Subject: Power supply for our new 1U server

We need a hot-swap redundant power supply that turns mains into 12 V. Two sit in the back of each server and share its load, so that a technician can change one while the server runs. We expect to buy about 100,000 a year. This is a mid-priced product: cost counts, but so do outages.

Each module must give 2,000 W at 12 V from 230 to 240 V mains, 800 W from 100 to 127 V, and 3 A of 5 V standby. At full load it should be at least 92% efficient and ride through 10 ms without mains. A dead module must not pull down its twin. Air arrives from inside the server at up to 35 °C and should leave into the aisle no more than 25 K warmer. IEC 62368-1 applies, and no finger may reach a moving part.

The body is 73.5 wide, 40 high and 265 mm long. Our bay leaves 0.5 mm of side play and up to 1 mm above. Its socket takes a card 1.6 mm thick and 64.5 wide, with 2 x 25 contacts at 2.54 mm; the card's underside lies 8 mm above the body's, and it projects 11 mm. The case must be earthed against the bay's roof before any contact meets. Seen from the aisle, the bay's left wall has a retaining slot at mid-height; its near edge is 5 mm behind the module's aisle face.

Swapping takes one hand and no tools, so keep the mass under 1.4 kg. One finger should release the module with 15 N at most. People will pull with 100 N, sometimes before releasing it. Our cords have C13 plugs up to 20 mm thick, and a cord still plugged in should be in the way of the release. Nothing may stand more than 40 mm into the aisle. The release point is maroon, as on all our hot-swap parts.

**Design reasoning**

## What the bay and the aisle settle

The body, the card edge and the retaining slot are fixed. At full load and 94% efficiency, the module draws 2,000 / 0.94 / 230 = 9.3 A, which a 10 A C14 inlet carries. It turns about 125 W into heat. Mechanically, the worst case is the 100 N pull, with the latch open or shut.

Below, x runs right from the left side, y inward from the aisle face and z up from the underside.

## Sharing out an aisle face 73.5 mm wide

The face must hold the fan, the inlet, the release and something to pull.

| Choice | Alternative | Why it loses |
|---|---|---|
| Fan at the aisle end | Fan at the card end | It needs the full height for 56 mm; the card passes through there |
| Inlet upright, flange 23.6 wide | Inlet lying flat, 31 wide | Beside a 40 mm fan, 2.5 mm would remain; wall, latch spring and stroke need 6.7 |
| Bulk capacitor sunk into the board | Capacitor on the board | 9.6 + 30 = 39.6 mm; the cover's inside is at 39 |
| Catch with a cut front edge | Hook made by a bend | The bend's outside radius is 2.0 mm and the engagement 1.9, so only a curve would bear, and it could cam out |
| Release tab on a stepped leaf | Straight leaf | A 3.2 mm tab would stand 0.2 mm outside the body |

The fan is as tall as the body, so floor and cover have windows for its flanges. The board starts behind it, at y = 60, with an arm beside it toward the inlet.

## Getting 167 A and 415 V under one roof

The board lies 8 mm above the underside and ends as the card edge. The 820 µF capacitor lies in a slot in the board; its top is at 37.3 mm.

A copper bar carries the 12 V from the transformer to the output switches. It is 25 x 2.5 mm: 166.7 / 62.5 = 2.7 A/mm². A 0.1 mm board layer of that width would run at 67 A/mm². A sleeve core on the bar makes it the output choke. Switches that open on reverse current keep a dead module from loading its twin.

Polyester film lines most of the case around the mains parts; the capacitor is only 2.5 mm from the left wall.

## Moving 125 W of heat through a crowded box

For a rise of 18 K, the air needed is 125 / (1.2 x 1005 x 18) = 5.8 l/s. A counter-rotating 40 x 56 fan gives 15 l/s free, which leaves a reserve for the resistance inside. Air enters through the rear grille, passes the transformer and the sinks, and leaves through the guard.

Both finned sinks come from one extrusion. A film on their fin tips makes a duct, and its flap shuts the lane beside them. Foam shuts the way under the board. A folded copper sink cools the rectifiers and shares the return current.

## A catch that holds square and lets go with one finger

A spring leaf is riveted inside the left wall. A fin folded out of it stands 2.4 mm outside the body, so 1.9 mm engages when the side play is against it. Its ramp bends the leaf in as the module enters.

A finger 27 mm in front of the face bends the leaf until it meets the inlet's flange, after 4.9 mm; preload adds 1.5. With I = 16 x 0.8³ / 12 = 0.68 mm⁴, the force is 6 x 200,000 x 0.68 x 6.4 / (56.8² x 181.7) = 9 N. The catch then sinks about 3.3 mm, more than the 2.4 it needs. At the front rivet hole the stress is 9 x 82 / (12.4 x 0.8² / 6) = 560 MPa, so the leaf is hardened stainless steel.

## Something to pull, in front of the fan

A U-shaped handle folds flat over the fan guard. Swung out, it leaves 30 x 17 mm inside it, enough for one finger or two slim ones. Its bar sees 100 x 33.4 / 4 = 835 N·mm, about 105 MPa after draft and rounding, which zinc bears. The ears are turned out of the metal of the fan opening, so they cost no extra piece but the stiffener that the left one needs.

## Pieces and how they are made

At 100,000 a year, dies and moulds are justified.

| Piece | Material | Process, and what it asks |
|---|---|---|
| Base, cover, grille | Galvanised steel 1.0 | Progressive die; one thickness, inside radius 0.8, threads in drawn collars |
| Ear stiffener | Steel 2 x 4, zinc-plated | Flat wire cut to 32 mm, laser welded to the base along both sides |
| Latch leaf | Stainless 420, 0.8 | Progressive die while soft, then hardened; radius 1.2 |
| Grounding spring | Stainless 301, 0.15 | Progressive die; radius 0.9 |
| Handle | Zinc, satin chrome | Die casting; draft, pivot holes drilled |
| Release tab | PC-ABS V0, maroon | Moulding; one slide for the slot |
| Fan guard | Steel wire 1.4, chrome | Bent and resistance welded; wires must touch where they cross |
| Liners, air guide, choke shield | PET film 0.25; air guide polyimide film 0.25 | Die-cut; one fold at most |
| Main board and two cards | FR4 1.6 | Etched, drilled and soldered |
| Finned sinks | Aluminium 6063-T6 | Extruded, sawn, drilled, tapped |
| Bus bar | Copper, tinned | Progressive die |
| Rectifier sink | Copper 0.5, tinned | Folded at one pitch |
| Thermal pad | Silicone | Die-cut |

Steel 1.5 mm thick would add about 0.23 kg and use up the whole mass allowance. Fan, inlet, lamp, electrical parts, screws and rivets are bought.

## Order of assembly

1. Weld the ear stiffener into the base. Put standoffs, earth screw and the screw of the panel's foot into the base; screw on fan and guard.
2. Rivet the handle while both ears are free, then the latch leaf.
3. Fit earth lug, lamp, lower liner, board rest and foam.
4. Lower the finished board behind its place, slide it forward and screw it down. Drop in the inlet.
5. Fit the cover with its grounding spring, grille and liner; it also holds the inlet down.
6. Drive the other case screws, the rear corner screw last, and snap on the tab.

## Check against the brief

| Target | Verdict |
|---|---|
| 2,000 W; 5 V at 3 A; load shared; twin unharmed, also by a live swap | To be tested |
| 800 W at low mains | To be tested; 800 / 0.9 / 100 = 8.9 A |
| 92% efficient | To be tested; estimate 94% |
| 10 ms without mains | Not shown yet: 10.9 ms by calculation, which is close for an estimated converter loss, and only if 12 V holds down to a bus of 305 V. From 390 to 305 V the capacitor would give ½ x 820 µF x (390² − 305²) = 24 J; with 2,080 W drawn from it, that would last 11.6 ms nominal, 9.3 ms with a capacitor 20% low, and 1.6 ms less if the mains fail in the trough of the bus's ripple. The bus therefore runs at 415 V: ½ x 656 µF x (415² − 305²) = 26 J, or 12.5 − 1.6 = 10.9 ms at worst; the 450 V capacitor then has 23 V in hand at the ripple's crest. With a 16:1 transformer the half bridge would then give 415 / 2 / 16 = 13 V and could hardly come down to 12 V at light load, so the ratio is 17:1, for 12.2 V; at 305 V the resonant stage must then give a gain of 12 x 2 x 17 / 305 = 1.34. That and the capacitor's ageing are to be worked out, then tested |
| Air at 35 °C, rise up to 25 K | To be tested; estimate 18 K |
| IEC 62368-1 | To be tested |
| No finger in the fan | Met; no gap in the guard reaches 6 mm |
| Body and card sizes | Met; body 73.5 x 40 x 265 mm; card 64.5 x 1.6 mm, 8 mm up and 11 mm out, with room for 2 x 25 contacts at 2.54 mm |
| Earthed first | Met; the fingers stand about 2 mm over the roof and enter the bay with 73 mm still to go, the card edge mates in the last 11 |
| Retaining slot | Met; 1.9 mm engaged, 0.4 mm of end play |
| Under 1.4 kg | Estimate 1.18 kg; to be weighed |
| Release up to 15 N | Met by calculation, 9 N, with no pull on the handle. Open under a 100 N pull: with a friction coefficient of 0.2, the catch adds about 0.2 x 100 x 47 / 80 = 12 N, for 21 N in all. Leaf, tab length and the catch's edge must be reworked for that, then tested |
| Pull of 100 N | Met by calculation: 105 MPa in the handle's bar, whose zinc yields at about 200, and 75 MPa in the stiffener behind the left ear; with the latch shut, 100 x 2.9 / (0.8 x 5² / 6) = 87 MPa in the catch's fin and 3 x 100 x 2.9 / (5 x 0.8²) = 272 MPa of shear where its fold is twisted, which hardened steel bears; to be tested |
| 20 mm plug | Met; 1.5 mm from the tab |
| Cord in the way | Met with a 20 mm plug, which stops the tab after 1.5 mm, before the catch is free. To be tested with thinner ones |
| 40 mm into the aisle | Met; the tab reaches 32.5 |
| One hand | To be tested; the handle's middle is 47 mm from the tab |
| No tools; maroon | Met |
| Mid price | Not costed |

Other weak spots:

- **Left handle ear.** The panel's web beside the inlet is 5.3 mm wide. Alone between the fan screws it would see 50 x 32 / 4 / 0.88 = 450 MPa and yield. A steel stiffener, 2 mm wide and 4 mm deep, is therefore welded on behind it, in the 3.1 mm between inlet and fan. It bears the 50 N alone: 50 x 32 / 4 / (2 x 4² / 6) = 75 MPa. The ear pulls 3.3 mm beside it, which bends the sheet between them with 50 x 3.3 / (10 x 1² / 6) = 99 MPa. The fan frame and the panel's foot share the load, but only a pull test will show how much.
- **Low mains.** The server must keep to 800 W there. If it doesn't, half the current limit would still allow 1,000 W, or 11 A at 100 V, and the 10 A inlet would overheat. The controller must therefore cut the limit to 42.5%: 850 W, or 9.4 A. That setting isn't in the model yet.
- **Bridge sink.** It is the hottest, at an estimated 105 °C, and would leave a polyester air guide little margin. The guide is therefore of polyimide film, which is dearer.

design.py (build123d, millimetres) builds the pieces and their assembly, and ends with product, the parts list, where each made piece names the folder of its shop programs. Its other words: bodies: what moves as one, the first standing still; joins: how the copies of a body hold; joints: a tree, each at 0 in the pose drawn; holds_by: the pair that keeps a setting, or hand, or load; stops: copies that meet at the end of a range; cables: drawn only; order: each copy with the way it comes from, and how far; show: about six seconds of the product at work; part_of: the larger machine; limbs: a latch, tab or flap that bends as part of its piece; yearly: how many are made in a year; spec: the ratings, loads, sizes and flows of such a product; tools: tool points with their payload. Part 1 of 2:

FILE: design.py
"""2000 W hot-swap supply for 1U servers. x runs across from the latch side, y from the inlet to the card edge."""
from math import acos, cos, degrees, hypot, radians, sin, tan

from build123d import *


# Case (CRPS)
W, H, L = 73.5, 40, 265
T, R = 1, 0.8  # sheet and its inside bend radius
MID, BEND, SLIT, BUTT = T / 2, T + R, 1, T + 0.1
CSK_HOLE, CSK_DEPTH, HEAD_H, LOCK_T = 3.6, 0.6, 0.8, 0.6
M3, M4, COLLAR_H, KNURL = 3, 4, 1.1, 0.1  # a collar holds four turns of M3
TOP_SCREW_X, TOP_SCREW_Y, TAB_W, TAB_END = 5, (5, 73.5, 166), 10, 3.6
SIDE_SCREW = (63.8, 18.6)  # y, z
SIDE_HOLES, SIDE_HOLE_D = [(5, 10.5), (5, 24.5)], 2.6
SEAM = [(17, 31.5), (57.4, 18.7)]  # the slanted joint of base and cover
SEAM_END, SEAM_GAP = 70, 0.3
JOG_Z, JOG_ANGLE, JOG_TOP = 11.7, 30, 23
CORNER_Z = (7.2, 30.5)  # the bend between right wall and front panel
FOOT_X, FOOT_W, FOOT_Z = 26.7, 6.6, T + 0.05  # the panel's tab on the floor
LIP_H, REAR_LIP_H, REAR_LIP_W = 7, 4, 26
GRILLE_FIX = (260, 19.2)  # y, z
GRILLE_Z, VENT, VENTS = 11.8, (4.5, 4.1), (12, 5)  # its lower edge stands 2.2 over the board
CORNER, GRILLE_FOOT = (66.3, 256), 7.4  # one screw from below ties floor, spacer, board and the foot of the grille

# Fan 40, its window and its guard
FAN, FAN_L, FAN_HOLES, FAN_X, FAN_Z = 40, 56, 32, 52, H / 2
FAN_HOLE, RIB_R, FAN_SCREW, FAN_SCREW_L = 3.5, 2.8, 4, 12
FLANGES = [(0, 4.4), (21.2, 31.6), (51, FAN_L)]
FAN_SEAM, BARREL_R, BORE_R, HUB_R = 26.2, 21.5, 19, 12.5
ROTOR_GAP, ROTOR_L, SHAFT_R = 2.5, (21.5, 25), 1.5
WINDOWS, WAIST = [(0, 6), (20.5, 34.3), (50.5, 57.9)], 24.2
OPENING_R, OPENING_H = 19.4, 35.4
DENT_Y, DENT_L, DENT_W, DENT_H = 61.4, 35, 4.2, 0.5
WIRE, RING_R, EYE_R, KINK_R = 1.4, (14.3, 8.2), 2.8, 1.5
RISE, RISE_ANGLE, V_R = 3.6, 65, 6

# Handle
EAR_IN, EAR_W, PIVOT_Y, PIVOT_D, PIVOT_HOLE = 16.8, 10, -7.2, 2.5, 2.6
HANDLE_SWING = [-2.4, 182.4]  # it folds onto the heads of the fan screws, down or up
WASHER_GAP = 0.25  # for a wave washer
STIFFENER, STIFFENER_X = (2, 4, FAN_HOLES), 30.4  # behind the left ear's web, between inlet and fan
HANDLE_HALF, HANDLE_DROP, HANDLE_BAR, HANDLE_DEPTH = 18.2, 17.7, 3, 5.8

# Grounding spring
FINGERS, FINGER_PITCH, FINGER_W, SPRING_T = 4, 9.2, 4.6, 0.15
SLOT_Y, SLOT_L, CREST = 73, 12, 2.2
FINGER_PRESET = 2  # degrees toward the cover when free
SPRING_RIVETS = [(FAN_X + s * 7.6, 84.8) for s in (-1, 1)]

# Latch
LATCH_Z, LEAF_W, LEAF_T, LEAF_R = 20, 16, 0.8, 1.2
LEAF_STEP = (5.4, -8.1)
LEAF_RIVETS, LEAF_ROOT = (55, 63), 52.5
LEAF_PRESET = 1.5  # degrees toward the wall when free
CATCH_ROOT, CATCH_FACE, CATCH_OUT, CATCH_ANGLE = 17, 5.4, 2.4, 22  # a fin with a ramp, whose cut front edge bears square on the bay's slot
CATCH_FOLD, CATCH_WINDOW, CATCH_SLOT = 5, (-4.1, 2.4), 4  # its fold, the window that it is cut from, and its slot in the wall
TAB_Y, TAB_L, TAB_H, TAB_T = -11.5, 21, 17, 3.2
TONGUE_W, TONGUE_L = 13, 10.8
PANE_Y, PANE_L, PANE_H = -17.5, 5, 7.5
BARB_L, BARB_W, BARB_ANGLE = 4.7, 4, 7

# Inlet (IEC 60320 C14), lamp and earth
INLET_X, INLET_Z, INLET_FLANGE, INLET_BODY = 18.5, 23.3, (23.6, 31, 4.3), (19, 27.5, 15)
RECESS, INLET_PINS, INLET_TAIL = (16.3, 24.25, 17), [(-2, 7, 12), (-2, -7, 12), (2, 0, 15)], 22
LAMP_Z, LAMP_D, LAMP_L = 4.2, 4.4, 9
LATCH_GAP = INLET_X - INLET_FLANGE[0] / 2 - T - LEAF_T  # the leaf's stroke, to the inlet's flange
EARTH, EARTH_HOLE, EARTH_L, LUG_T = (14, 22), 4.8, 8, 0.8

BOARD_Z, BOARD_T, BOARD_X, BOARD_Y, ARM = 8, 1.6, (3, W - 3), (60, 263), (7, 31, 30)
CARD_W, CARD_END, CARD_PITCH, CARD_PAIRS = 64.5, L + 11, 2.54, 25
DECK = BOARD_Z + BOARD_T
BOARD_SCREWS = [(37, 64.5), (66.3, 146), (13.2, 251)]
STANDOFF_HOLE, STANDOFF_D, BOARD_REST = 4.2, 6, (7.3, 125)
MAINS_PADS = [(27.5, 33.5), (11.5, 33.5)]
FILM, LINER_END, SHIELD, CHOKE = 0.25, 245, (38, 28), (26, 22, 23)  # liners, air guide, and the shield on the boost choke
DAM_Y, DAM_W = 83.5, 4  # foam that shuts the way under the board

# Heat sinks and what they carry
SINK_X, SINK_H, SINK_BASE, FIN_L, FIN_T, FINS = 43, 26, 4.5, 13, 1, 8
BRIDGE_SINK, SWITCH_SINK = (105, 30), (155, 68)  # middle, length; 8 stay free behind them for the air to enter
DEVICE_Z, DEVICE_PITCH, PAD_T, PEG_D, PEG_IN, PEG_END, TAP_DRILL = 18, 17, 0.3, 2, 5, 4.5, 2.5
DEVICES = [(i - 1.5) * DEVICE_PITCH for i in range(4)]
CRANK = -3.6  # the devices' leads are cranked, for 2.5 of creepage to the sink
TO_247 = [(CRANK, y) for y in (5.45, 0, -5.45)]
TO_247_BODY, GBJ_BODY = (5, 15.9, 21, 15), (4.6, 30, 20, 11)
BULK_D, BULK_L, BULK_Z, BULK_SLOT = 30, 65, 12.7, 16

# Folded copper fin on the return plane: it cools the rectifiers and carries their current to the shunts
FOLD_AT, FOLD_L, FOLD_T, FOLD_PITCH, FOLDS = (46.7, 237.3), 18, 0.5, 2, 8

# 12 V bus bar from the transformer's centre tap to the ORing switches; with its core it is the output choke
BAR_T, BAR_Z, BAR_ROOT, BAR_LAP, BAR_COMB = 2.5, 7, 230.5, 4, 246
BAR_PINS = [19.25 + 4.5 * i for i in range(6)]
BAR_W, CORE_L, CORE_WALL, CORE_PLAY = BAR_PINS[-1] - BAR_PINS[0] + BAR_T, 7, 2.5, 0.4

# Large parts on the board: lead diameter, leads about the part's origin, places
WINDING_PINS = [x + 3.6 * i for x, count in ((-17.9, 2), (-10.3, 4), (7.1, 4)) for i in range(count)]  # centre tap and the two ends
WINDING_ROW = 11.8
PARTS = {
    "Filter choke": (1.3, [(6, -5), (6, 5), (-6, -5), (-6, 5)], [(19, 65), (19, 92)]),
    "Boost choke": (1.5, [(-7, 0), (7, 0)], [(56.5, 75.5)]),
    "Bulk capacitor": (1.2, [(-5, 0), (5, 0)], [(18.5, 173)]),
    "Bridge": (1, [(CRANK, y) for y in (12.5, 2.5, -5, -12.5)], [(SINK_X, BRIDGE_SINK[0])]),  # GBJ, its back on the sink: + ~ ~ -
    "MOSFET": (1.2, TO_247, [(SINK_X - PAD_T, SWITCH_SINK[0] + DEVICES[i]) for i in (0, 2, 3)]),
    "Boost diode": (1.2, TO_247, [(SINK_X - PAD_T, SWITCH_SINK[0] + DEVICES[1])]),
    "Sink pin": (PEG_D, [(0, 0)], [(SINK_X + SINK_BASE / 2, y + s * (l / 2 - PEG_END)) for y, l in (BRIDGE_SINK, SWITCH_SINK) for s in (-1, 1)]),
    "Standby transformer": (0.8, [(x, -8) for x in (-7.5, -2.5, 2.5, 7.5)] + [(-8.5, 8), (-5, 8)], [(13.5, 187)]),
    "Main transformer": (2.6, [(-6, -15), (6, -15)] + [(x, WINDING_ROW) for x in WINDING_PINS], [(49.5, 213.5)]),
    "Bus bar": (3.4, [(x, BAR_COMB) for x in BAR_PINS], [(0, 0)]),
}
LEAD, HOLE_PLAY = BOARD_T + 1.2, 0.3

# Upright cards: place, length, and the header's pins along it
CARD_H, HEADER_V, HEADER_OUT, HEADER_PITCH, HEADER_HOLE = 26, 3, 4, 2, 0.8
PRIMARY = ((64, 90), 50, [3 + HEADER_PITCH * i for i in (*range(14), 18, 20)])
SECONDARY = ((4.4, 200), 62, [7 + HEADER_PITCH * i for i in range(27)])
PRIMARY_NETS = "RN PG PFC VS BO VCC TX TH1 TH2 BULK RUN ISN FB LG HB HG"
SECONDARY_NETS = "FBK ON COIL DATA VAUX VAUX GND GND THOT BUS +5VSB +5VSB V12 GO OUT ISM ISP SHARE PWOK SNSP SNSN ALERT PSON A1 A0 SCL SDA"
FAN_PLUG, LAMP_PLUG, CARD_REST = (8, 22.3), (19, 22.3), (14, 16)
SCREW_NOTCH = 5  # in the secondary card, round the tip of the grille's screw

UP = (Align.CENTER, Align.CENTER, Align.MIN)
DOWN = (Align.CENTER, Align.CENTER, Align.MAX)


def across(y):
    """Sketch plane with x and z as its axes; it extrudes toward the front."""
    return Plane.XZ.offset(-y)


def along(x):
    """Sketch plane with y and z as its axes; it extrudes toward the right."""
    return Plane.YZ.offset(x)


def facing(point, normal):
    return Plane(point, z_dir=normal).location


def bent(plane, width, points, t=T, r=R):
    """A strip of sheet, bent along its middle line."""
    points = [Vector(p) for p in points]
    sides = [Vector(0, 0, 1).cross(b - a).normalized() for a, b in zip(points, points[1:])]
    mitres = [(a + b) / (1 + a.dot(b)) * t / 2 for a, b in zip(sides[:1] + sides, sides + sides[-1:])]
    with BuildPart() as strip:
        with BuildSketch(plane) as section:
            Polygon([p - m for p, m in zip(points, mitres)] + [p + m for p, m in zip(points, mitres)][::-1], align=None)
            for p, m, a, b in zip(points[1:], mitres[1:], sides, sides[1:]):
                inward = m if a.cross(b).Z > 0 else -m
                fillet(section.vertices().sort_by_distance(p + inward)[0], r)
                fillet(section.vertices().sort_by_distance(p - inward)[0], r + t)
        extrude(amount=width)
    return strip.part


def turned(*profile):
    with BuildPart() as part:
        with BuildSketch(Plane.XZ):
            Polygon(*profile, align=None)
        revolve(axis=Axis.Z)
    return part.part


def span(u0, u1, v0, v1):
    """A rectangle between its limits."""
    return Pos((u0 + u1) / 2, (v0 + v1) / 2) * Face.make_rect(u1 - u0, v1 - v0)


def collar():
    """An extruded collar for M3, under the face that its screw enters."""
    return Solid.make_cylinder((M3 + T) / 2, T + COLLAR_H, Plane((0, 0, -T - COLLAR_H)))


def fan_window():
    with BuildSketch() as window:
        add(span(FAN_X - WAIST / 2, FAN_X + WAIST / 2, 0, WINDOWS[-1][1]))
        for y0, y1 in WINDOWS:
            add(span(FAN_X - FAN / 2 - 0.2, W - BEND - 0.1, y0, y1))
        fillet([v for v in window.vertices() if abs(v.X - FAN_X) < WAIST / 2 + 1], 2)
    return window.sketch


# Where screws, rivets and standoffs enter the case, facing outward
TOP_SCREWS = [facing((TOP_SCREW_X, y, H), (0, 0, 1)) for y in TOP_SCREW_Y]
COVER_SCREWS = [*TOP_SCREWS, facing((W, *SIDE_SCREW), (1, 0, 0))]
FOOT_SCREW = facing((FOOT_X, TOP_SCREW_Y[0], 0), (0, 0, -1))
GRILLE_SCREW = facing((0, *GRILLE_FIX), (-1, 0, 0))
CORNER_SCREW = facing((*CORNER, 0), (0, 0, -1))
GRILLE_RIVET = facing((W, *GRILLE_FIX), (1, 0, 0))
LATCH_RIVETS = [facing((0, y, LATCH_Z), (-1, 0, 0)) for y in LEAF_RIVETS]
FINGER_RIVETS = [Pos(x, y, H) for x, y in SPRING_RIVETS]
BASE_COLLARS = [p * Pos(Z=-T) for p in COVER_SCREWS] + [FOOT_SCREW * Pos(Z=-FOOT_Z)]
EARTH_STUD, STANDOFFS = facing((*EARTH, 0), (0, 0, -1)), [facing((x, y, 0), (0, 0, -1)) for x, y in BOARD_SCREWS]
BASE_SINKS = {CSK_HOLE: [FOOT_SCREW, GRILLE_SCREW, CORNER_SCREW, *LATCH_RIVETS], STANDOFF_HOLE: STANDOFFS, EARTH_HOLE: [EARTH_STUD]}
COVER_SINKS = [*COVER_SCREWS, GRILLE_RIVET, *FINGER_RIVETS]
GRILLE_COLLARS = [GRILLE_SCREW * Pos(Z=-T), CORNER_SCREW * Pos(Z=-DECK)]
FINGER_X = [FAN_X + (i - (FINGERS - 1) / 2) * FINGER_PITCH for i in range(FINGERS)]
FAN_CORNERS = [(u * FAN_HOLES / 2, v * FAN_HOLES / 2) for v in (1, -1) for u in (-1, 1)]


def make_base():
    floor_edge, wall_top, post = W - 4, H - T, INLET_X - INLET_BODY[0] / 2 - 0.1
    jog, ear_root = SEAM[1][0] + SLIT, EAR_IN + BEND
    with BuildPart() as base:
        # floor, left wall and the lips behind the cover's edges
        add(bent(across(L - BEND), L - BEND - BUTT, [(MID, wall_top), (MID, MID), (floor_edge, MID)]))
        add(bent(across(L - 3), L - 3 - SEAM_END - SLIT, [(floor_edge, MID), (W - T - MID, MID), (W - T - MID, LIP_H)]))
        for x in (4, W - 4 - REAR_LIP_W):
            add(bent(along(x), REAR_LIP_W, [(L - 3, MID), (L - MID, MID), (L - MID, REAR_LIP_H)]))
        with BuildSketch(along(0)):
            add(span(0, L, 2.4, wall_top))
        extrude(amount=T)
        with BuildSketch(along(0)):
            for y in TOP_SCREW_Y[1:]:
                add(span(y - TAB_W / 2 - SLIT, y + TAB_W / 2 + SLIT, wall_top - BEND - T, H))
            add(span(CATCH_FACE - 0.5, CATCH_ROOT + 1.5, LATCH_Z - CATCH_SLOT / 2, LATCH_Z + CATCH_SLOT / 2))
        extrude(amount=T, mode=Mode.SUBTRACT)
        for y in TOP_SCREW_Y[1:]:
            add(bent(across(y + TAB_W / 2), TAB_W, [(MID, wall_top - 4), (MID, wall_top - MID), (TOP_SCREW_X + TAB_END, wall_top - MID)]))
        # short right wall, with a tab that jogs in behind the cover
        add(bent(across(SEAM_END), SEAM_END - BEND, [(floor_edge, MID), (W - MID, MID), (W - MID, 5)]))
        with BuildSketch(along(W - T)):
            Polygon((BEND, 4), (SEAM_END, 4), (SEAM_END, JOG_Z - 1.2), (SEAM[1][0], JOG_Z - 1.2), *SEAM[::-1], (BEND, SEAM[0][1]), align=None)
            with Locations(SIDE_HOLES):
                Circle(SIDE_HOLE_D / 2, mode=Mode.SUBTRACT)
        extrude(amount=T)
        jog_end = JOG_Z + T / tan(radians(JOG_ANGLE))
        add(bent(across(SEAM_END), SEAM_END - jog, [(W - MID, 8), (W - MID, JOG_Z), (W - T - MID, jog_end), (W - T - MID, JOG_TOP)]))
        # front panel, folded from the right wall
        add(bent(Plane.XY.offset(CORNER_Z[0]), CORNER_Z[1] - CORNER_Z[0], [(W - MID, 3), (W - MID, MID), (W - 2, MID)]))
        with BuildSketch(across(T)):
            add(span(BUTT, W - BEND, 0, H))
            add([span(0, post, wall_top - BEND, H), span(post, 2 * INLET_X - post, INLET_Z - INLET_BODY[1] / 2, H),
                 span(0, 2 * INLET_X - post + 1, wall_top, H), span(0, T + LEAF_T + LATCH_GAP, LATCH_Z - LEAF_W / 2 - 0.3, LATCH_Z + LEAF_W / 2 + 0.3),
                 span(FOOT_X - FOOT_W / 2 - SLIT, FOOT_X + FOOT_W / 2 + SLIT, 0, 2 * T + BEND), span(0, BEND + 0.4, 0, BEND + 0.4)], mode=Mode.SUBTRACT)
            with BuildSketch(mode=Mode.SUBTRACT):
                with Locations((FAN_X, FAN_Z)):
                    Circle(OPENING_R)
                    Rectangle(2 * ear_root, OPENING_H, mode=Mode.INTERSECT)
                    with Locations(FAN_CORNERS):
                        Circle(FAN_SCREW / 2 + 0.1)
                with Locations((INLET_X, LAMP_Z)):
                    Circle(LAMP_D / 2)
        extrude(amount=T)
        add(bent(along(BUTT), post - BUTT - SLIT, [(MID, wall_top - 4), (MID, wall_top - MID), (TOP_SCREW_Y[0] + TAB_END, wall_top - MID)]))
        add(bent(along(FOOT_X - FOOT_W / 2), FOOT_W, [(MID, 5), (MID, FOOT_Z + MID), (TOP_SCREW_Y[0] + TAB_END, FOOT_Z + MID)]))
        # handle ears, turned out of the fan opening
        for s in (-1, 1):
            x = FAN_X + s * (EAR_IN + MID)
            add(bent(Plane.XY.offset(FAN_Z - EAR_W / 2), EAR_W, [(x + s * 1.6, MID), (x, MID), (x, -2)]))
            with BuildSketch(along(x - MID)) as ear:
                add(span(PIVOT_Y - 4.2, -2, FAN_Z - EAR_W / 2, FAN_Z + EAR_W / 2))
                fillet(ear.vertices().group_by(Axis.X)[0], 4)
                with Locations((PIVOT_Y, FAN_Z)):
                    Circle(PIVOT_HOLE / 2, mode=Mode.SUBTRACT)
            extrude(amount=T)
        with BuildSketch():
            add(fan_window())
        extrude(amount=T, mode=Mode.SUBTRACT)
        with Locations(BASE_COLLARS):
            add(collar())
            Hole(M3 / 2, T + COLLAR_H)
        for hole, places in BASE_SINKS.items():
            with Locations(places):
                add(countersink(hole), mode=Mode.SUBTRACT)
    return base.part


def countersink(hole):
    with BuildPart() as tool:
        Cone(hole / 2, hole / 2 + CSK_DEPTH, CSK_DEPTH, align=DOWN)
        Cylinder(hole / 2, T, align=DOWN)
    return tool.part


def make_ear_stiffener():
    """Its front face lies on y = 0, against the panel's back."""
    with BuildPart() as stiffener:
        Box(*STIFFENER, align=(Align.CENTER, Align.MIN, Align.CENTER))
    return stiffener.part


def make_cover():
    g, front, tongue = SEAM_GAP, BUTT, (INLET_X - INLET_BODY[0] / 2, INLET_X + INLET_BODY[0] / 2 + 0.9)
    with BuildPart() as cover:
        add(bent(across(L), L - front, [(0, H - MID), (W - MID, H - MID), (W - MID, g)]))
        with BuildSketch(Plane.XY.offset(H - T)):
            add(span(*tongue, 0, front))  # holds the inlet down
        extrude(amount=T)
        with BuildSketch(along(W - T)):
            step = JOG_Z + 2.3
            Polygon((0, 0), (SEAM_END + g, 0), (SEAM_END + g, step), (SEAM[1][0] + SLIT, step), (SEAM[1][0] + SLIT, SEAM[1][1]),
                    (SEAM[0][0], SEAM[0][1] + g), (0, SEAM[0][1] + g), align=None)
        extrude(amount=T, mode=Mode.SUBTRACT)
        with BuildSketch(Plane.XY.offset(H - T)):
            add(fan_window())
            with Locations([(x, SLOT_Y) for x in FINGER_X]):
                RectangleRounded(FINGER_W + 1, SLOT_L, 0.4)
        extrude(amount=T, mode=Mode.SUBTRACT)
        # stiffening bead behind the fan
        for z, mode in ((H - T, Mode.ADD), (H, Mode.SUBTRACT)):
            with BuildSketch(Plane.XY.offset(z - DENT_H)):
                with Locations((FAN_X, DENT_Y)):
                    RectangleRounded(DENT_L, DENT_W, 0.5)
            extrude(amount=DENT_H, taper=-45, mode=mode)
        with Locations(COVER_SINKS):
            add(countersink(CSK_HOLE), mode=Mode.SUBTRACT)
    return cover.part


def make_grille():
    left, right, top, (x, y), half = T + MID, W - T - MID, H - T, CORNER, GRILLE_FOOT / 2
    with BuildPart() as grille:
        add(bent(Plane.XY.offset(GRILLE_Z), top - R - GRILLE_Z, [(left, GRILLE_FIX[0] - 4), (left, L - MID), (right, L - MID), (right, y - half)]))
        add(bent(across(y + half), GRILLE_FOOT, [(right, GRILLE_Z + 2), (right, DECK + MID), (x - half, DECK + MID)]))
        with BuildSketch(across(L)):
            add(span(T + BEND + 1, W - T - BEND - 1, top - R, top))
        extrude(amount=T)
        with BuildSketch(across(L)):
            with Locations((W / 2, (GRILLE_Z + top) / 2)):
                with GridLocations(VENT[0] + T, VENT[1] + T, *VENTS):
                    RectangleRounded(*VENT, 0.6)
        extrude(amount=T, mode=Mode.SUBTRACT)
        with Locations(GRILLE_COLLARS):
            add(collar())
            Hole(M3 / 2, T + COLLAR_H)
        with Locations(GRILLE_RIVET):
            Hole(CSK_HOLE / 2, 2 * T)
    return grille.part

def make_grounding_spring():
    z, root, tip, back = H - T - SPRING_T / 2, SLOT_Y + SLOT_L / 2 - 0.5, SLOT_Y - SLOT_L / 2 + 0.5, SPRING_RIVETS[0][1]
    with BuildPart() as spring:
        with BuildSketch(Plane.XY.offset(H - T - SPRING_T)):
            with Locations((FAN_X, back)):
                RectangleRounded(FINGERS * FINGER_PITCH - 2, 8, 1)
            with Locations(SPRING_RIVETS):
                Circle(CSK_HOLE / 2, mode=Mode.SUBTRACT)
        extrude(amount=SPRING_T)
        for x in FINGER_X:
            add(bent(along(x - FINGER_W / 2), FINGER_W, [(back - 4, z), (root, z), (SLOT_Y, H + CREST), (tip, z), (tip - 2, z)], SPRING_T, 0.9))
    return spring.part

def make_latch_leaf():
    x, (step_x, step_y), barb_root = T + LEAF_T / 2, LEAF_STEP, PANE_Y - PANE_L / 2
    a, b, foot, relief = radians(CATCH_ANGLE), radians(BARB_ANGLE), T - LEAF_R, CATCH_FACE + CATCH_FOLD + SLIT
    strip = lambda width, points: bent(Plane.XY.offset(LATCH_Z - width / 2), width, points, LEAF_T, LEAF_R)
    with BuildPart() as leaf:
        add(strip(LEAF_W, [(x, LEAF_RIVETS[1] + 4.5), (x, step_y), (step_x, step_y), (step_x, TAB_Y)]))
        with BuildSketch(along(step_x - LEAF_T / 2)) as tongue:
            add(span(TAB_Y - TONGUE_L, TAB_Y, LATCH_Z - TONGUE_W / 2, LATCH_Z + TONGUE_W / 2))
            fillet(tongue.vertices().group_by(Axis.X)[0], 1)
        extrude(amount=LEAF_T)
        with BuildSketch(along(0)):
            add(span(CATCH_FACE - SLIT, CATCH_ROOT + SLIT, *(LATCH_Z + z for z in CATCH_WINDOW)))
            add(span(barb_root - 0.5, barb_root + BARB_L + SLIT, LATCH_Z - BARB_W / 2 - SLIT, LATCH_Z + BARB_W / 2 + SLIT))
            with Locations([(y, LATCH_Z) for y in LEAF_RIVETS]):
                Circle(CSK_HOLE / 2)
        extrude(amount=2 * step_x, mode=Mode.SUBTRACT)
        # the catch for the bay: its ramp runs on past the fold, and begins inside the wall
        add(bent(across(CATCH_FACE + CATCH_FOLD), CATCH_FOLD, [(x, LATCH_Z + LEAF_W / 2), (x, LATCH_Z), (-CATCH_OUT / 2, LATCH_Z)], LEAF_T, LEAF_R))
        with BuildSketch(Plane.XY.offset(LATCH_Z - LEAF_T / 2)):
            Polygon((foot, CATCH_FACE), (foot, relief), (T + SLIT, relief), (T + SLIT, CATCH_ROOT), (T, CATCH_ROOT),
                    (-CATCH_OUT, CATCH_ROOT - (T + CATCH_OUT) / tan(a)), (-CATCH_OUT, CATCH_FACE), align=None)
        extrude(amount=LEAF_T)
        # the barb that holds the tab
        add(strip(BARB_W, [(step_x, barb_root - 1), (step_x, barb_root), (step_x + BARB_L * sin(b), barb_root + BARB_L * cos(b))]))
    return leaf.part


def tab_slot():
    with BuildPart() as slot:
        with BuildSketch(across(0)):
            Rectangle(LEAF_T + 0.3, TONGUE_W + 0.3)
        extrude(amount=TONGUE_L + 0.2, taper=0.5)
    return slot.part


def make_release_tab():
    """Its origin is the middle of the slot's mouth."""
    with BuildPart() as tab:
        with BuildSketch(Plane.YZ) as outline:
            add(span(-TAB_L, 0, -TAB_H / 2, TAB_H / 2))
            fillet(outline.vertices().group_by(Axis.X)[0], 1.5)
        extrude(amount=TAB_T / 2, both=True, taper=1)
        fillet(tab.edges().group_by(Axis.X)[0] + tab.edges().group_by(Axis.X)[-1], 0.7)
        add(tab_slot(), mode=Mode.SUBTRACT)
        with BuildSketch(along(TAB_T / 2)):
            with Locations((PANE_Y - TAB_Y, 0)):
                RectangleRounded(PANE_L, PANE_H, 0.4)
        extrude(amount=-TAB_T / 2, taper=1, mode=Mode.SUBTRACT)
        with BuildSketch(along(-TAB_T / 2)):  # finger grooves
            with Locations([(-TAB_L + y, 0) for y in (3, 7.2)]):
                RectangleRounded(3, TAB_H - 3.5, 1)
        extrude(amount=TAB_T / 2, taper=2, mode=Mode.SUBTRACT)
    return tab.part


def make_handle_casting():
    """Its origin is the middle of the pivot axis."""
    r, inner = HANDLE_DEPTH / 2, HANDLE_HALF - HANDLE_BAR
    with BuildPart() as handle:
        with BuildSketch(Plane.XZ) as bow:
            add(span(-HANDLE_HALF, HANDLE_HALF, -HANDLE_DROP, 2 * r))
            add(span(-inner, inner, HANDLE_BAR - HANDLE_DROP, 2 * r), mode=Mode.SUBTRACT)
            fillet(bow.vertices().group_by(Axis.Y)[0], 2.5 + HANDLE_BAR)
            fillet([v for v in bow.vertices() if abs(v.Y - HANDLE_BAR + HANDLE_DROP) < 0.01], 2.5)
        extrude(amount=r, both=True, taper=1.5)
        fillet(handle.edges().group_by(Axis.Y)[0] + handle.edges().group_by(Axis.Y)[-1], 0.6)
        with BuildSketch(Plane.YZ):
            Circle(r - 0.01)
            add(span(-r, r, -HANDLE_DROP - 1, 0))
        extrude(amount=HANDLE_HALF + 1, both=True, mode=Mode.INTERSECT)
        with BuildSketch(Plane.XZ):  # flats for the ears
            add([Pos(s * (EAR_IN - WASHER_GAP + 1)) * span(-1, 1, -EAR_W / 2 - 0.6, 2 * r) for s in (-1, 1)])
        extrude(amount=r, both=True, mode=Mode.SUBTRACT)
    return handle.part


def make_handle():
    with BuildPart() as handle:
        add(make_handle_casting())
        Cylinder(PIVOT_HOLE / 2, 2 * HANDLE_HALF, rotation=(0, 90, 0), mode=Mode.SUBTRACT)
    return handle.part


def strut_moves():
    """The wire from one eye to the other: feed, turn, angle and radius of each bend."""
    neck, rise = acos(KINK_R / (KINK_R + EYE_R)), radians(RISE_ANGLE)
    ramp = (RISE - 2 * KINK_R * (1 - cos(rise))) / sin(rise)
    level = hypot(*FAN_CORNERS[0]) - (KINK_R + EYE_R) * sin(neck) - 2 * KINK_R * sin(rise) - ramp * cos(rise) - V_R
    return [(0, 0, 270, EYE_R), (0, 180, degrees(neck), KINK_R), (0, -90, RISE_ANGLE, KINK_R), (ramp, 180, RISE_ANGLE, KINK_R), (level, 90, 90, V_R),
            (level, -90, RISE_ANGLE, KINK_R), (ramp, 180, RISE_ANGLE, KINK_R), (0, 90, degrees(neck), KINK_R), (0, 180, 270, EYE_R)]


def strut_start():
    """Start, heading and first bend's side, with the fan's axis at the origin and z away from the panel."""
    heading = Vector(1, -1).normalized().rotate(Axis.Z, strut_moves()[1][2] - 270)
    toward = heading.rotate(Axis.Z, 90)
    return Vector(*FAN_CORNERS[0], WIRE / 2) - toward * EYE_R, heading, toward


def make_guard_strut():
    at, heading, toward = strut_start()
    with BuildPart() as strut:
        with BuildSketch(Plane(at, z_dir=heading)):
            Circle(WIRE / 2)
        with BuildLine():
            for feed, turn, angle, radius in strut_moves():
                if feed:
                    at = Line(at, at + heading * feed) @ 1
                toward = toward.rotate(Axis((0, 0, 0), heading), turn)
                axis = Axis((0, 0, 0), heading.cross(toward))
                at = ThreePointArc([at + (toward - toward.rotate(axis, a)) * radius for a in (0, angle / 2, angle)]) @ 1
                heading, toward = heading.rotate(axis, angle), toward.rotate(axis, angle)
        sweep()
    return strut.part


def make_guard_ring(radius):
    with BuildPart() as ring:
        Torus(radius, WIRE / 2)
    return ring.part


def make_outer_ring():
    return make_guard_ring(RING_R[0])


def make_inner_ring():
    return make_guard_ring(RING_R[1])


def make_lower_liner():
    z, edge = T + FILM / 2, W - T - BEND
    with BuildPart() as liner:
        add(bent(across(LINER_END), LINER_END - SEAM_END, [(z, H - 4), (z, z), (edge, z)], FILM, R - FILM))
        with BuildSketch(Plane.XY.offset(T)):
            add([span(4, FAN_X - FAN / 2 - 1, ARM[2] - 2, SEAM_END), span(4, edge, WINDOWS[-1][1] + 0.5, SEAM_END)])
        extrude(amount=FILM)
        with Locations([(x, y, T) for x, y in (*BOARD_SCREWS[:2], BOARD_REST)]):
            Hole(STANDOFF_D / 2 + 0.3)
    return liner.part


def make_upper_liner():
    x, z, front = W - T - FILM / 2, H - T - FILM / 2, SPRING_RIVETS[0][1] + 5
    with BuildPart() as liner:
        add(bent(across(LINER_END), LINER_END - front, [(TOP_SCREW_X + 4.5, z), (x, z), (x, LIP_H + 0.5)], FILM, R - FILM))
        with BuildSketch(along(W - T - FILM)):  # it runs on beside the boost choke
            add(span(SEAM_END + 0.5, front, LIP_H + 0.5, H - T - BEND))
        extrude(amount=FILM)
    return liner.part


def make_choke_shield():
    """Stuck on the boost choke, it lies under the grounding spring, its slots and its rivets, 6 below the cover."""
    with BuildPart() as shield:
        with BuildSketch():
            RectangleRounded(*SHIELD, 2)
        extrude(amount=FILM)
    return shield.part


def make_air_guide():
    """Stuck on the tips of their fins, it makes a duct of the two sinks, and its flap shuts the lane beside them."""
    x, low = SINK_X + SINK_BASE + FIN_L + FILM / 2, DECK + 0.4
    front, back = BRIDGE_SINK[0] - BRIDGE_SINK[1] / 2, SWITCH_SINK[0] + SWITCH_SINK[1] / 2 + 1.5
    with BuildPart() as guide:
        add(bent(Plane.XY.offset(low), H - T - 2 * FILM - low, [(x, front), (x, back), (W - T - 2 * FILM, back)], FILM, 0.4))
    return guide.part


def header_holes(card):
    (x, y), _, pins = card
    return [(x + HEADER_OUT, y + u) for u in pins]


def board_outline():
    (x0, x1), (y0, y1), (cap_x, cap_y) = BOARD_X, BOARD_Y, PARTS["Bulk capacitor"][2][0]
    with BuildSketch() as outline:
        add([span(x0, x1, y0, y1), span(*ARM, y0), span((W - CARD_W) / 2, (W + CARD_W) / 2, y1, CARD_END)])
        chamfer(outline.vertices().group_by(Axis.Y)[-1], 0.8)
        fillet([v for v in outline.vertices() if v.Y < y1 + 1], 0.6)
        with Locations((cap_x, cap_y - 3 - BULK_L / 2)):
            RectangleRounded(BULK_SLOT, BULK_L + 1, 1, mode=Mode.SUBTRACT)
    return outline.sketch


def make_main_board():
    with BuildPart() as board:
        with BuildSketch():
            add(board_outline())
            with Locations(*BOARD_SCREWS, CORNER):
                Circle(1.6, mode=Mode.SUBTRACT)
            for d, leads, places in PARTS.values():
                with Locations([(x + u, y + v) for x, y in places for u, v in leads]):
                    Circle((d + HOLE_PLAY) / 2, mode=Mode.SUBTRACT)
            with Locations(MAINS_PADS):
                Circle(0.85, mode=Mode.SUBTRACT)
            with Locations(header_holes(PRIMARY) + header_holes(SECONDARY)):
                Circle(HEADER_HOLE / 2, mode=Mode.SUBTRACT)
        extrude(amount=BOARD_T)
    return board.part


def card_outline(card):
    (_, y), length, _ = card
    with BuildSketch() as outline:
        add(span(0, length, 0, CARD_H))
        if card is SECONDARY:
            with Locations((GRILLE_FIX[0] + SCREW_NOTCH / 2 - y, GRILLE_FIX[1] - DECK)):
                SlotOverall(2 * SCREW_NOTCH, SCREW_NOTCH, mode=Mode.SUBTRACT)
    return outline.sketch


def make_card(card):
    with BuildPart() as board:
        with BuildSketch():
            add(card_outline(card))
            with Locations([(u, HEADER_V) for u in card[2]]):
                Circle(HEADER_HOLE / 2, mode=Mode.SUBTRACT)
        extrude(amount=BOARD_T)
    return board.part


def make_primary_card():
    return make_card(PRIMARY)


def make_secondary_card():
    return make_card(SECONDARY)


def sink_section():
    pitch = (SINK_H - FIN_T) / (FINS - 1)
    with BuildSketch() as section:
        add(span(0, SINK_BASE, 0, SINK_H))
        add([span(0, SINK_BASE + FIN_L, i * pitch, i * pitch + FIN_T) for i in range(FINS)])
        fillet(section.vertices(), 0.45)
    return section.sketch


def peg_places(length):
    return [(SINK_BASE / 2, s * (length / 2 - PEG_END)) for s in (-1, 1)]


def make_sink(length, devices):
    r, tap, drill = TAP_DRILL / 2, -SINK_BASE - 1, -SINK_BASE - 3
    tapped = turned((0, 0), (M3 / 2, 0), (M3 / 2, tap), (r, tap), (r, drill), (0, drill - r * tan(radians(31))))
    with BuildPart() as sink:
        with BuildSketch(Plane.XZ):
            add(sink_section())
        extrude(amount=length / 2, both=True)
        with Locations([facing((0, y, DEVICE_Z), (-1, 0, 0)) for y in devices]):
            add(tapped, mode=Mode.SUBTRACT)
        with Locations(peg_places(length)):
            Cylinder(PEG_D / 2, PEG_IN + 1, align=UP, mode=Mode.SUBTRACT)
    return sink.part


def make_bridge_sink():
    return make_sink(BRIDGE_SINK[1], [0])


def make_switch_sink():
    return make_sink(SWITCH_SINK[1], DEVICES)


def make_rectifier_sink():
    with BuildPart() as sink:
        with BuildSketch(Plane.XZ):
            add([span(i * FOLD_PITCH - FOLD_T / 2, i * FOLD_PITCH + FOLD_T / 2, 0, SINK_H) for i in range(FOLDS)])
            add([Pos(i * FOLD_PITCH, i % 2 * (SINK_H - FOLD_T)) * span(0, FOLD_PITCH, 0, FOLD_T) for i in range(FOLDS - 1)])
        extrude(amount=-FOLD_L)
    return sink.part


def make_bus_bar():
    z = BAR_Z + BAR_T / 2
    with BuildPart() as bar:
        add(bent(along(BAR_PINS[0] - BAR_T / 2), BAR_W, [(BAR_ROOT, z), (BAR_COMB, z), (BAR_COMB, 0)], BAR_T, 2))
        with Locations([(x, BAR_COMB) for x in BAR_PINS]):
            Box(BAR_T, BAR_T, LEAD, align=DOWN)
    return bar.part


def make_thermal_pad():
    with BuildPart() as pad:
        with BuildSketch(along(-PAD_T)):
            add(span(-SWITCH_SINK[1] / 2, SWITCH_SINK[1] / 2, 0.5, SINK_H))
            with Locations([(y, DEVICE_Z) for y in DEVICES]):
                Circle(1.6, mode=Mode.SUBTRACT)
        extrude(amount=PAD_T)
    return pad.part


# Bought parts

def leads(name, top):
    d, pins, _ = PARTS[name]
    return [Solid.make_cylinder(d / 2, LEAD + top, Plane((x, y, -LEAD))) for x, y in pins]


def make_filter_choke():
    d, width = 24, 14
    with BuildPart() as choke:
        Box(d - 4, width, 1.5, align=UP)
        with BuildSketch(Plane.XY.offset(d / 2 + 0.5)):
            with Locations((d / 3, 0)):
                RectangleRounded(d / 3, width, 3)
        revolve(axis=Axis((0, 0, d / 2 + 0.5), (0, 1, 0)))
        add(leads("Filter choke", 1))
    return choke.part


def make_choke_core():
    """It lies on the bus bar, whose top is z = 0."""
    with BuildPart() as core:
        with BuildSketch(Plane.XZ):
            with Locations((0, -(BAR_T + CORE_PLAY) / 2)):
                RectangleRounded(BAR_W + CORE_PLAY + 2 * CORE_WALL, BAR_T + CORE_PLAY + 2 * CORE_WALL, CORE_WALL)
                Rectangle(BAR_W + CORE_PLAY, BAR_T + CORE_PLAY, mode=Mode.SUBTRACT)
        extrude(amount=-CORE_L)
    return core.part


def make_transformer(name, w, l, h):
    with BuildPart() as transformer:
        Box(w, l, 2, align=UP)
        Box(w, l * 0.6, h, align=UP)
        with BuildSketch(Plane.XY.offset(h * 0.2)):
            RectangleRounded(w * 0.76, l - 1, w * 0.3)
        extrude(amount=h * 0.62)
        add(leads(name, 1))
    return transformer.part


def make_main_transformer():
    x, y = PARTS["Main transformer"][2][0]
    with BuildPart() as transformer:
        add(make_transformer("Main transformer", 40, 34, 27))
        with BuildSketch():  # room for the rectifiers under the winding
            add(span(-20, 20, WINDING_ROW + 1.7, 17))
        extrude(amount=2, mode=Mode.SUBTRACT)
        with BuildSketch(Plane.XY.offset(BAR_Z)):  # the centre tap's lug
            add(span(-20, BAR_PINS[-1] + BAR_T / 2 - x, 0, BAR_ROOT + BAR_LAP - y))
        extrude(amount=-BAR_T)
    return transformer.part


def make_bulk_capacitor():
    d, pins, _ = PARTS["Bulk capacitor"]
    with BuildPart() as can:
        with Locations((0, -3 - BULK_L / 2, BULK_Z)):
            Cylinder(BULK_D / 2, BULK_L, rotation=(90, 0, 0))
        fillet(can.edges().filter_by(GeomType.CIRCLE), 1.2)
        with Locations([(x, -1.5, BULK_Z) for x, _ in pins]):
            Box(2, 5, 2)
        add(leads("Bulk capacitor", BULK_Z))
    return can.part


def make_power_device(name, thick, width, height, hole):
    """Its back lies on x = 0, its hole so far above its lower edge, and its leads go down into the board."""
    low = DEVICE_Z - hole
    with BuildPart() as device:
        with BuildSketch(along(-thick)):
            add(span(-width / 2, width / 2, low, low + height))
            with Locations((0, DEVICE_Z)):
                Circle(1.7, mode=Mode.SUBTRACT)
        extrude(amount=thick)
        add(leads(name, low + 1))
    return device.part


def make_header(card):
    pins = card[2]
    with BuildPart() as header:
        with BuildSketch(Plane.XY.offset(BOARD_T)):
            add(span(pins[0] - 1, pins[-1] + 1, HEADER_V - 1, HEADER_V + 1))
        extrude(amount=1.5)
        with Locations([(u, HEADER_V, HEADER_OUT) for u in pins]):
            Box(0.5, 0.5, HEADER_OUT + 1, align=DOWN)
            Box(0.5, HEADER_V + LEAD, 0.5, align=(Align.CENTER, Align.MAX, Align.CENTER))
    return header.part


def make_fan_frame():
    """z points the way the air goes; the exhaust face lies on z = 0."""
    with BuildPart() as frame:
        with BuildSketch():
            Circle(BARREL_R)
            Rectangle(FAN, FAN, mode=Mode.INTERSECT)
        extrude(amount=-FAN_L)
        for z0, z1 in FLANGES:
            with BuildSketch(Plane.XY.offset(-z0)):
                RectangleRounded(FAN, FAN, 3)
            extrude(amount=z0 - z1)
        with Locations(FAN_CORNERS):
            Cylinder(RIB_R, FAN_SEAM, align=DOWN)  # ribs for the screws
            Hole(FAN_HOLE / 2, FAN_L)
        Hole(BORE_R)
        with Locations((0, 0, -FAN_SEAM)):
            Cylinder(HUB_R, 4)
            Hole(SHAFT_R + 0.05)
            with PolarLocations(HUB_R + 3.2, 4, 45):
                Box(7.5, 1.2, 4)
        with BuildSketch(Plane.XY.offset(-FAN_SEAM)):  # the joint of its two halves, and the lead notch
            Rectangle(FAN + 1, FAN + 1)
            RectangleRounded(FAN - 0.5, FAN - 0.5, 3, mode=Mode.SUBTRACT)
        extrude(amount=0.12, both=True, mode=Mode.SUBTRACT)
        with Locations((-10, FAN / 2, -FAN_SEAM - 0.5)):
            Box(6, 2, 1, mode=Mode.SUBTRACT)
    return frame.part


def make_impeller(length, blades, twist):
    with BuildPart() as impeller:
        Cylinder(HUB_R, length, align=UP)
        fillet(impeller.edges().sort_by(Axis.Z)[-1], 2)
        Hole(SHAFT_R)
        blade = Solid.extrude_linear_with_rotation(span(HUB_R - 1, BORE_R - 0.6, -0.7, 0.7), (0, 0, 0), (0, 0, length - 4), twist)
        with PolarLocations(0, blades):
            add(blade.moved(Pos(Z=1)))
    return impeller.part


def make_fan_bush():
    with BuildPart() as bush:
        Cylinder(5, 0.4, align=UP)
        Cylinder(SHAFT_R, 0.7, align=UP)
        Cylinder(SHAFT_R, ROTOR_L[0] + 2 * ROTOR_GAP - 0.1, align=DOWN)  # its shaft and retaining ring
        with Locations((0, 0, 0.1 - ROTOR_L[0] - 2 * ROTOR_GAP)):
            Cylinder(SHAFT_R + 1, 0.3, align=UP)
    return bush.part


def make_inlet():
    """z points out of the panel's face."""
    (w, h, thick), (body_w, body_h, deep), (rw, rh, depth) = INLET_FLANGE, INLET_BODY, RECESS
    with BuildPart() as inlet:
        with BuildSketch():
            RectangleRounded(w, h, 1.2)
        extrude(amount=thick)
        fillet(inlet.edges().group_by(Axis.Z)[-1], 0.5)
        Box(body_w, body_h, deep, align=DOWN)
        with BuildSketch(Plane.XY.offset(-BUTT)):  # the panel's edge lies between this rib and the flange
            add(span(-body_w / 2 - 0.9, body_w / 2 + 0.9, -body_h / 2 - 1, H - T - INLET_Z))
        extrude(amount=-1.5)
        with BuildSketch(Plane.XY.offset(thick)) as recess:
            Rectangle(rw, rh)
            chamfer(recess.vertices().group_by(Axis.X)[-1], 4.7)
            fillet(recess.vertices(), 1.5)
        extrude(amount=-depth, mode=Mode.SUBTRACT)
        with Locations([(x, y, 0) for x, y, _ in INLET_PINS]):
            Box(4, 2, 2 * deep, mode=Mode.SUBTRACT)
    return inlet.part


def make_inlet_pin(length):
    floor = INLET_FLANGE[2] - RECESS[2]
    with BuildPart() as pin:
        with Locations((0, 0, -INLET_BODY[2])):
            Box(4, 2, INLET_BODY[2] + floor + length, align=UP)
            chamfer(pin.edges().group_by(Axis.Z)[-1], 0.6)
            Box(4, 0.8, INLET_TAIL - INLET_BODY[2], align=DOWN)
    return pin.part


def make_screw(top, *profile):
    with BuildPart() as screw:
        add(turned((0, top), *profile))
        with BuildSketch(Plane.XY.offset(top)):
            Rectangle(3, 0.7)
            Rectangle(0.7, 3)
        extrude(amount=-0.9, taper=12, mode=Mode.SUBTRACT)
    return screw.part


def make_sunk_screw(d, length, hole):
    head = hole / 2 + CSK_DEPTH
    return make_screw(0, (head, 0), (head - HEAD_H, -HEAD_H), (d / 2, -HEAD_H), (d / 2, -length), (0, -length))


def make_fan_screw():
    return make_screw(2.2, (2.7, 2.2), (3.1, 1.6), (3.1, 0), (FAN_SCREW / 2, 0), (FAN_SCREW / 2, -FAN_SCREW_L), (0, -FAN_SCREW_L))


def make_pan_screw(length):
    """It bears on its captive spring washer, which lies pressed flat."""
    tip = LOCK_T - length
    return make_screw(2 + LOCK_T, (1.6, 2 + LOCK_T), (2.8, 1 + LOCK_T), (2.8, LOCK_T), (2.6, LOCK_T), (2.6, 0), (M3 / 2, 0), (M3 / 2, tip), (0, tip))

def make_eyelet(grip):
    r, bore, cone = CSK_HOLE / 2 - 0.05, 1.4, CSK_DEPTH + 0.05
    return turned((bore + 0.2, 0), (r + cone, 0), (r, -cone), (r, -grip), (2.5, -grip), (2.5, -grip - 0.35), (bore, -grip - 0.35), (bore, -0.2))


def make_standoff():
    r, cone = STANDOFF_HOLE / 2 - 0.05, CSK_DEPTH + 0.05
    return turned((r, 0), (r + cone, 0), (r, -cone), (r, -T), (STANDOFF_D / 2, -T), (STANDOFF_D / 2, -BOARD_Z), (M3 / 2, -BOARD_Z), (M3 / 2, -cone))


def make_pivot_rivet():
    r, grip = PIVOT_D / 2, EAR_IN + T - HANDLE_HALF + HANDLE_BAR
    return turned((0, 0.4), (2.2, 0.4), (2.4, 0), (r, 0), (r, -grip), (1.9, -grip), (1.7, -grip - 0.3), (0.9, -grip - 0.3), (0.9, -1.5), (0, -1.5))

def make_stepped(*steps, bore=0):
    """A turned part, from z = 0 up: diameter and height of each step's top."""
    floors = [0] + [top for _, top in steps]
    return turned((bore / 2, 0), *[(d / 2, z) for (d, top), floor in zip(steps, floors) for z in (floor, top)], (bore / 2, floors[-1]))


def make_lug():
    with BuildPart() as lug:
        with BuildSketch():
            Circle(4)
            add(span(0, 7, -2, 2))
            Circle(2.15, mode=Mode.SUBTRACT)
        extrude(amount=LUG_T)
        with Locations((9.5, 0, 1.8)):
            Cylinder(1.8, 6, rotation=(0, 90, 0))
    return lug.part


def make_nut():
    with BuildPart() as nut:
        with BuildSketch():
            RegularPolygon(3.5, 6, major_radius=False)
            Circle(2, mode=Mode.SUBTRACT)
        extrude(amount=3.2)
    return nut.part


def on_board(name):
    return [Pos(x, y, DECK) for x, y in PARTS[name][2]]


def upright(card):
    return Plane((*card[0], DECK), x_dir=(0, 1, 0), z_dir=(1, 0, 0)).location


FRONT = Rot(X=90)  # turns a piece's z toward the front
GUARD, FAN_AT, INLET = Pos(FAN_X, 0, FAN_Z) * FRONT, Pos(FAN_X, T, FAN_Z) * FRONT, Pos(INLET_X, 0, INLET_Z) * FRONT

if __name__ == "__main__":
    strut, case_screw, fan_screw, pivot = make_guard_strut(), make_sunk_screw(M3, 4, CSK_HOLE), make_fan_screw(), make_pivot_rivet()
    eyelet, short_eyelet, board_screw, device_screw = make_eyelet(T + LEAF_T), make_eyelet(T + SPRING_T), make_pan_screw(6), make_pan_screw(10)
    filter_choke, mosfet, line_pin = make_filter_choke(), make_power_device("MOSFET", *TO_247_BODY), make_inlet_pin(INLET_PINS[0][2])
    standoff, peg = make_standoff(), make_stepped((PEG_D, LEAD), (PEG_D + KNURL, LEAD + PEG_IN))
    wave_washer = make_stepped((5, WASHER_GAP + 0.1), bore=PIVOT_HOLE)
    toothed_washer = make_stepped((8, LUG_T), bore=4.3)
    rings = GUARD * Pos(Z=RISE - WIRE / 2)
    device_seats = [(SINK_X - 4.6, BRIDGE_SINK[0])] + [(SINK_X - PAD_T - 5, SWITCH_SINK[0] + y) for y in DEVICES]
    assembly = Compound(children=[
        Location() * make_base(),  # Base-1
        Pos(STIFFENER_X, T, FAN_Z) * make_ear_stiffener(),  # Ear stiffener-1
        Location() * make_cover(),  # Cover-1
        Location() * make_grille(),  # Grille-1
        Location() * make_grounding_spring(),  # Grounding spring-1
        Location() * make_latch_leaf(),  # Latch leaf-1
        Pos(LEAF_STEP[0], TAB_Y, LATCH_Z) * make_release_tab(),  # Release tab-1
        Pos(FAN_X, PIVOT_Y, FAN_Z) * make_handle(),  # Handle-1
        *[facing((FAN_X + s * (EAR_IN + T), PIVOT_Y, FAN_Z), (s, 0, 0)) * pivot for s in (-1, 1)],  # Pivot rivet
        *[facing((FAN_X + s * EAR_IN, PIVOT_Y, FAN_Z), (-s, 0, 0)) * wave_washer for s in (-1, 1)],  # Wave washer
        *[GUARD * Rot(Z=a) * strut for a in (0, 180)],  # Guard strut
        rings * Rot(Z=45) * make_outer_ring(),  # Outer ring-1
        rings * Rot(Z=45) * make_inner_ring(),  # Inner ring-1
        *[GUARD * Pos(u, v, WIRE) * fan_screw for u, v in FAN_CORNERS],  # Fan screw
        FAN_AT * make_fan_frame(),  # Fan frame-1
        FAN_AT * Pos(Z=ROTOR_GAP - FAN_SEAM) * make_impeller(ROTOR_L[0], 3, -80),  # Exhaust impeller-1
        FAN_AT * Pos(Z=ROTOR_GAP - FAN_SEAM + ROTOR_L[0]) * make_fan_bush(),  # Impeller bush-1
        FAN_AT * Pos(Z=-ROTOR_GAP - FAN_SEAM) * Rot(X=180) * make_impeller(ROTOR_L[1], 5, 80),  # Intake impeller-1
        INLET * make_inlet(),  # Inlet-1
        *[INLET * Pos(x, y) * line_pin for x, y, _ in INLET_PINS[:2]],  # Line pin
        INLET * Pos(*INLET_PINS[2][:2]) * make_inlet_pin(INLET_PINS[2][2]),  # Earth pin-1
        facing((INLET_X, 0, LAMP_Z), (0, 1, 0)) * make_stepped((LAMP_D - 0.1, T), (LAMP_D + 1, LAMP_L)),  # Status LED-1
        EARTH_STUD * make_sunk_screw(M4, EARTH_L, EARTH_HOLE),  # Earth stud-1
        *[Pos(*EARTH, T + n * LUG_T) * toothed_washer for n in (0, 2)],  # Toothed washer
        Pos(*EARTH, T + LUG_T) * make_lug(),  # Earth lug-1
        Pos(*EARTH, T + 3 * LUG_T) * make_nut(),  # Earth nut-1
        *[p * case_screw for p in (*COVER_SCREWS, GRILLE_SCREW, FOOT_SCREW)],  # Case screw
        CORNER_SCREW * make_sunk_screw(M3, 12, CSK_HOLE),  # Corner screw-1
        Pos(*CORNER, T) * make_stepped((STANDOFF_D, BOARD_Z - T), bore=M3 + 0.3),  # Spacer-1
        GRILLE_RIVET * make_eyelet(2 * T),  # Case rivet-1
        *[p * eyelet for p in LATCH_RIVETS],  # Latch rivet
        *[p * short_eyelet for p in FINGER_RIVETS],  # Spring rivet
        Location() * make_lower_liner(),  # Lower liner-1
        Location() * make_upper_liner(),  # Upper liner-1
        Location() * make_air_guide(),  # Air guide-1
        Pos(W / 2 - 0.5, DAM_Y, T + FILM) * Box(W - 4.5, DAM_W, BOARD_Z - T - FILM, align=UP),  # Air dam-1
        *[p * standoff for p in STANDOFFS],  # Standoff
        Pos(*BOARD_REST, T) * make_stepped((STANDOFF_D, BOARD_Z - T)),  # Board rest-1
        *[Pos(x, y, DECK) * board_screw for x, y in BOARD_SCREWS],  # Board screw
        Pos(Z=BOARD_Z) * make_main_board(),  # Main board-1
        upright(PRIMARY) * make_primary_card(),  # Primary card-1
        upright(PRIMARY) * make_header(PRIMARY),  # Primary header-1
        upright(SECONDARY) * make_secondary_card(),  # Secondary card-1
        upright(SECONDARY) * make_header(SECONDARY),  # Secondary header-1
        upright(SECONDARY) * Pos(*CARD_REST) * Rot(X=180) * make_stepped((STANDOFF_D, SECONDARY[0][0] - T - FILM)),  # Card rest-1
        Pos(SINK_X, BRIDGE_SINK[0], DECK) * make_bridge_sink(),  # Bridge sink-1
        Pos(SINK_X, SWITCH_SINK[0], DECK) * make_switch_sink(),  # Switch sink-1
        Pos(SINK_X, SWITCH_SINK[0], DECK) * make_thermal_pad(),  # Thermal pad-1
        *[p * Pos(Z=-LEAD) * peg for p in on_board("Sink pin")],  # Sink pin
        on_board("Bridge")[0] * make_power_device("Bridge", *GBJ_BODY),  # Bridge-1
        *[p * mosfet for p in on_board("MOSFET")],  # MOSFET
        on_board("Boost diode")[0] * make_power_device("Boost diode", *TO_247_BODY),  # Boost diode-1
        *[facing((x, y, DECK + DEVICE_Z), (-1, 0, 0)) * device_screw for x, y in device_seats],  # Device screw
        *[p * filter_choke for p in on_board("Filter choke")],  # Filter choke
        on_board("Boost choke")[0] * make_transformer("Boost choke", *CHOKE),  # Boost choke-1
        Pos(FAN_X, PARTS["Boost choke"][2][0][1], DECK + CHOKE[2]) * make_choke_shield(),  # Choke shield-1
        on_board("Bulk capacitor")[0] * make_bulk_capacitor(),  # Bulk capacitor-1
        on_board("Standby transformer")[0] * make_transformer("Standby transformer", 20, 19, 18),  # Standby transformer-1
        on_board("Main transformer")[0] * make_main_transformer(),  # Main transformer-1
        Pos(Z=DECK) * make_bus_bar(),  # Bus bar-1
        Pos(sum(BAR_PINS) / len(BAR_PINS), BAR_ROOT + BAR_LAP + 0.5, DECK + BAR_Z + BAR_T) * make_choke_core(),  # Choke core-1
        Pos(*FOLD_AT, DECK) * make_rectifier_sink(),  # Rectifier sink-1
    ])


def copies(name, count, first=1):
    return [f"{name}-{i}" for i in range(first, first + count)]


def made(folder, material, finish, **more):
    return {"folder": folder, "material": material, "finish": finish, **more}


def bought(name, material, finish, grams, **more):
    return {"bought": name, "material": material, "finish": finish, "grams": grams, **more}


def thread(male, d, pitch, start, end):
    return [{"male": male, "d": d, "pitch": pitch, "from": [0, 0, start], "to": [0, 0, end]}]


def put(names, way, travel):
    return {"put": [names] if isinstance(names, str) else names, "from": way, "travel": travel}
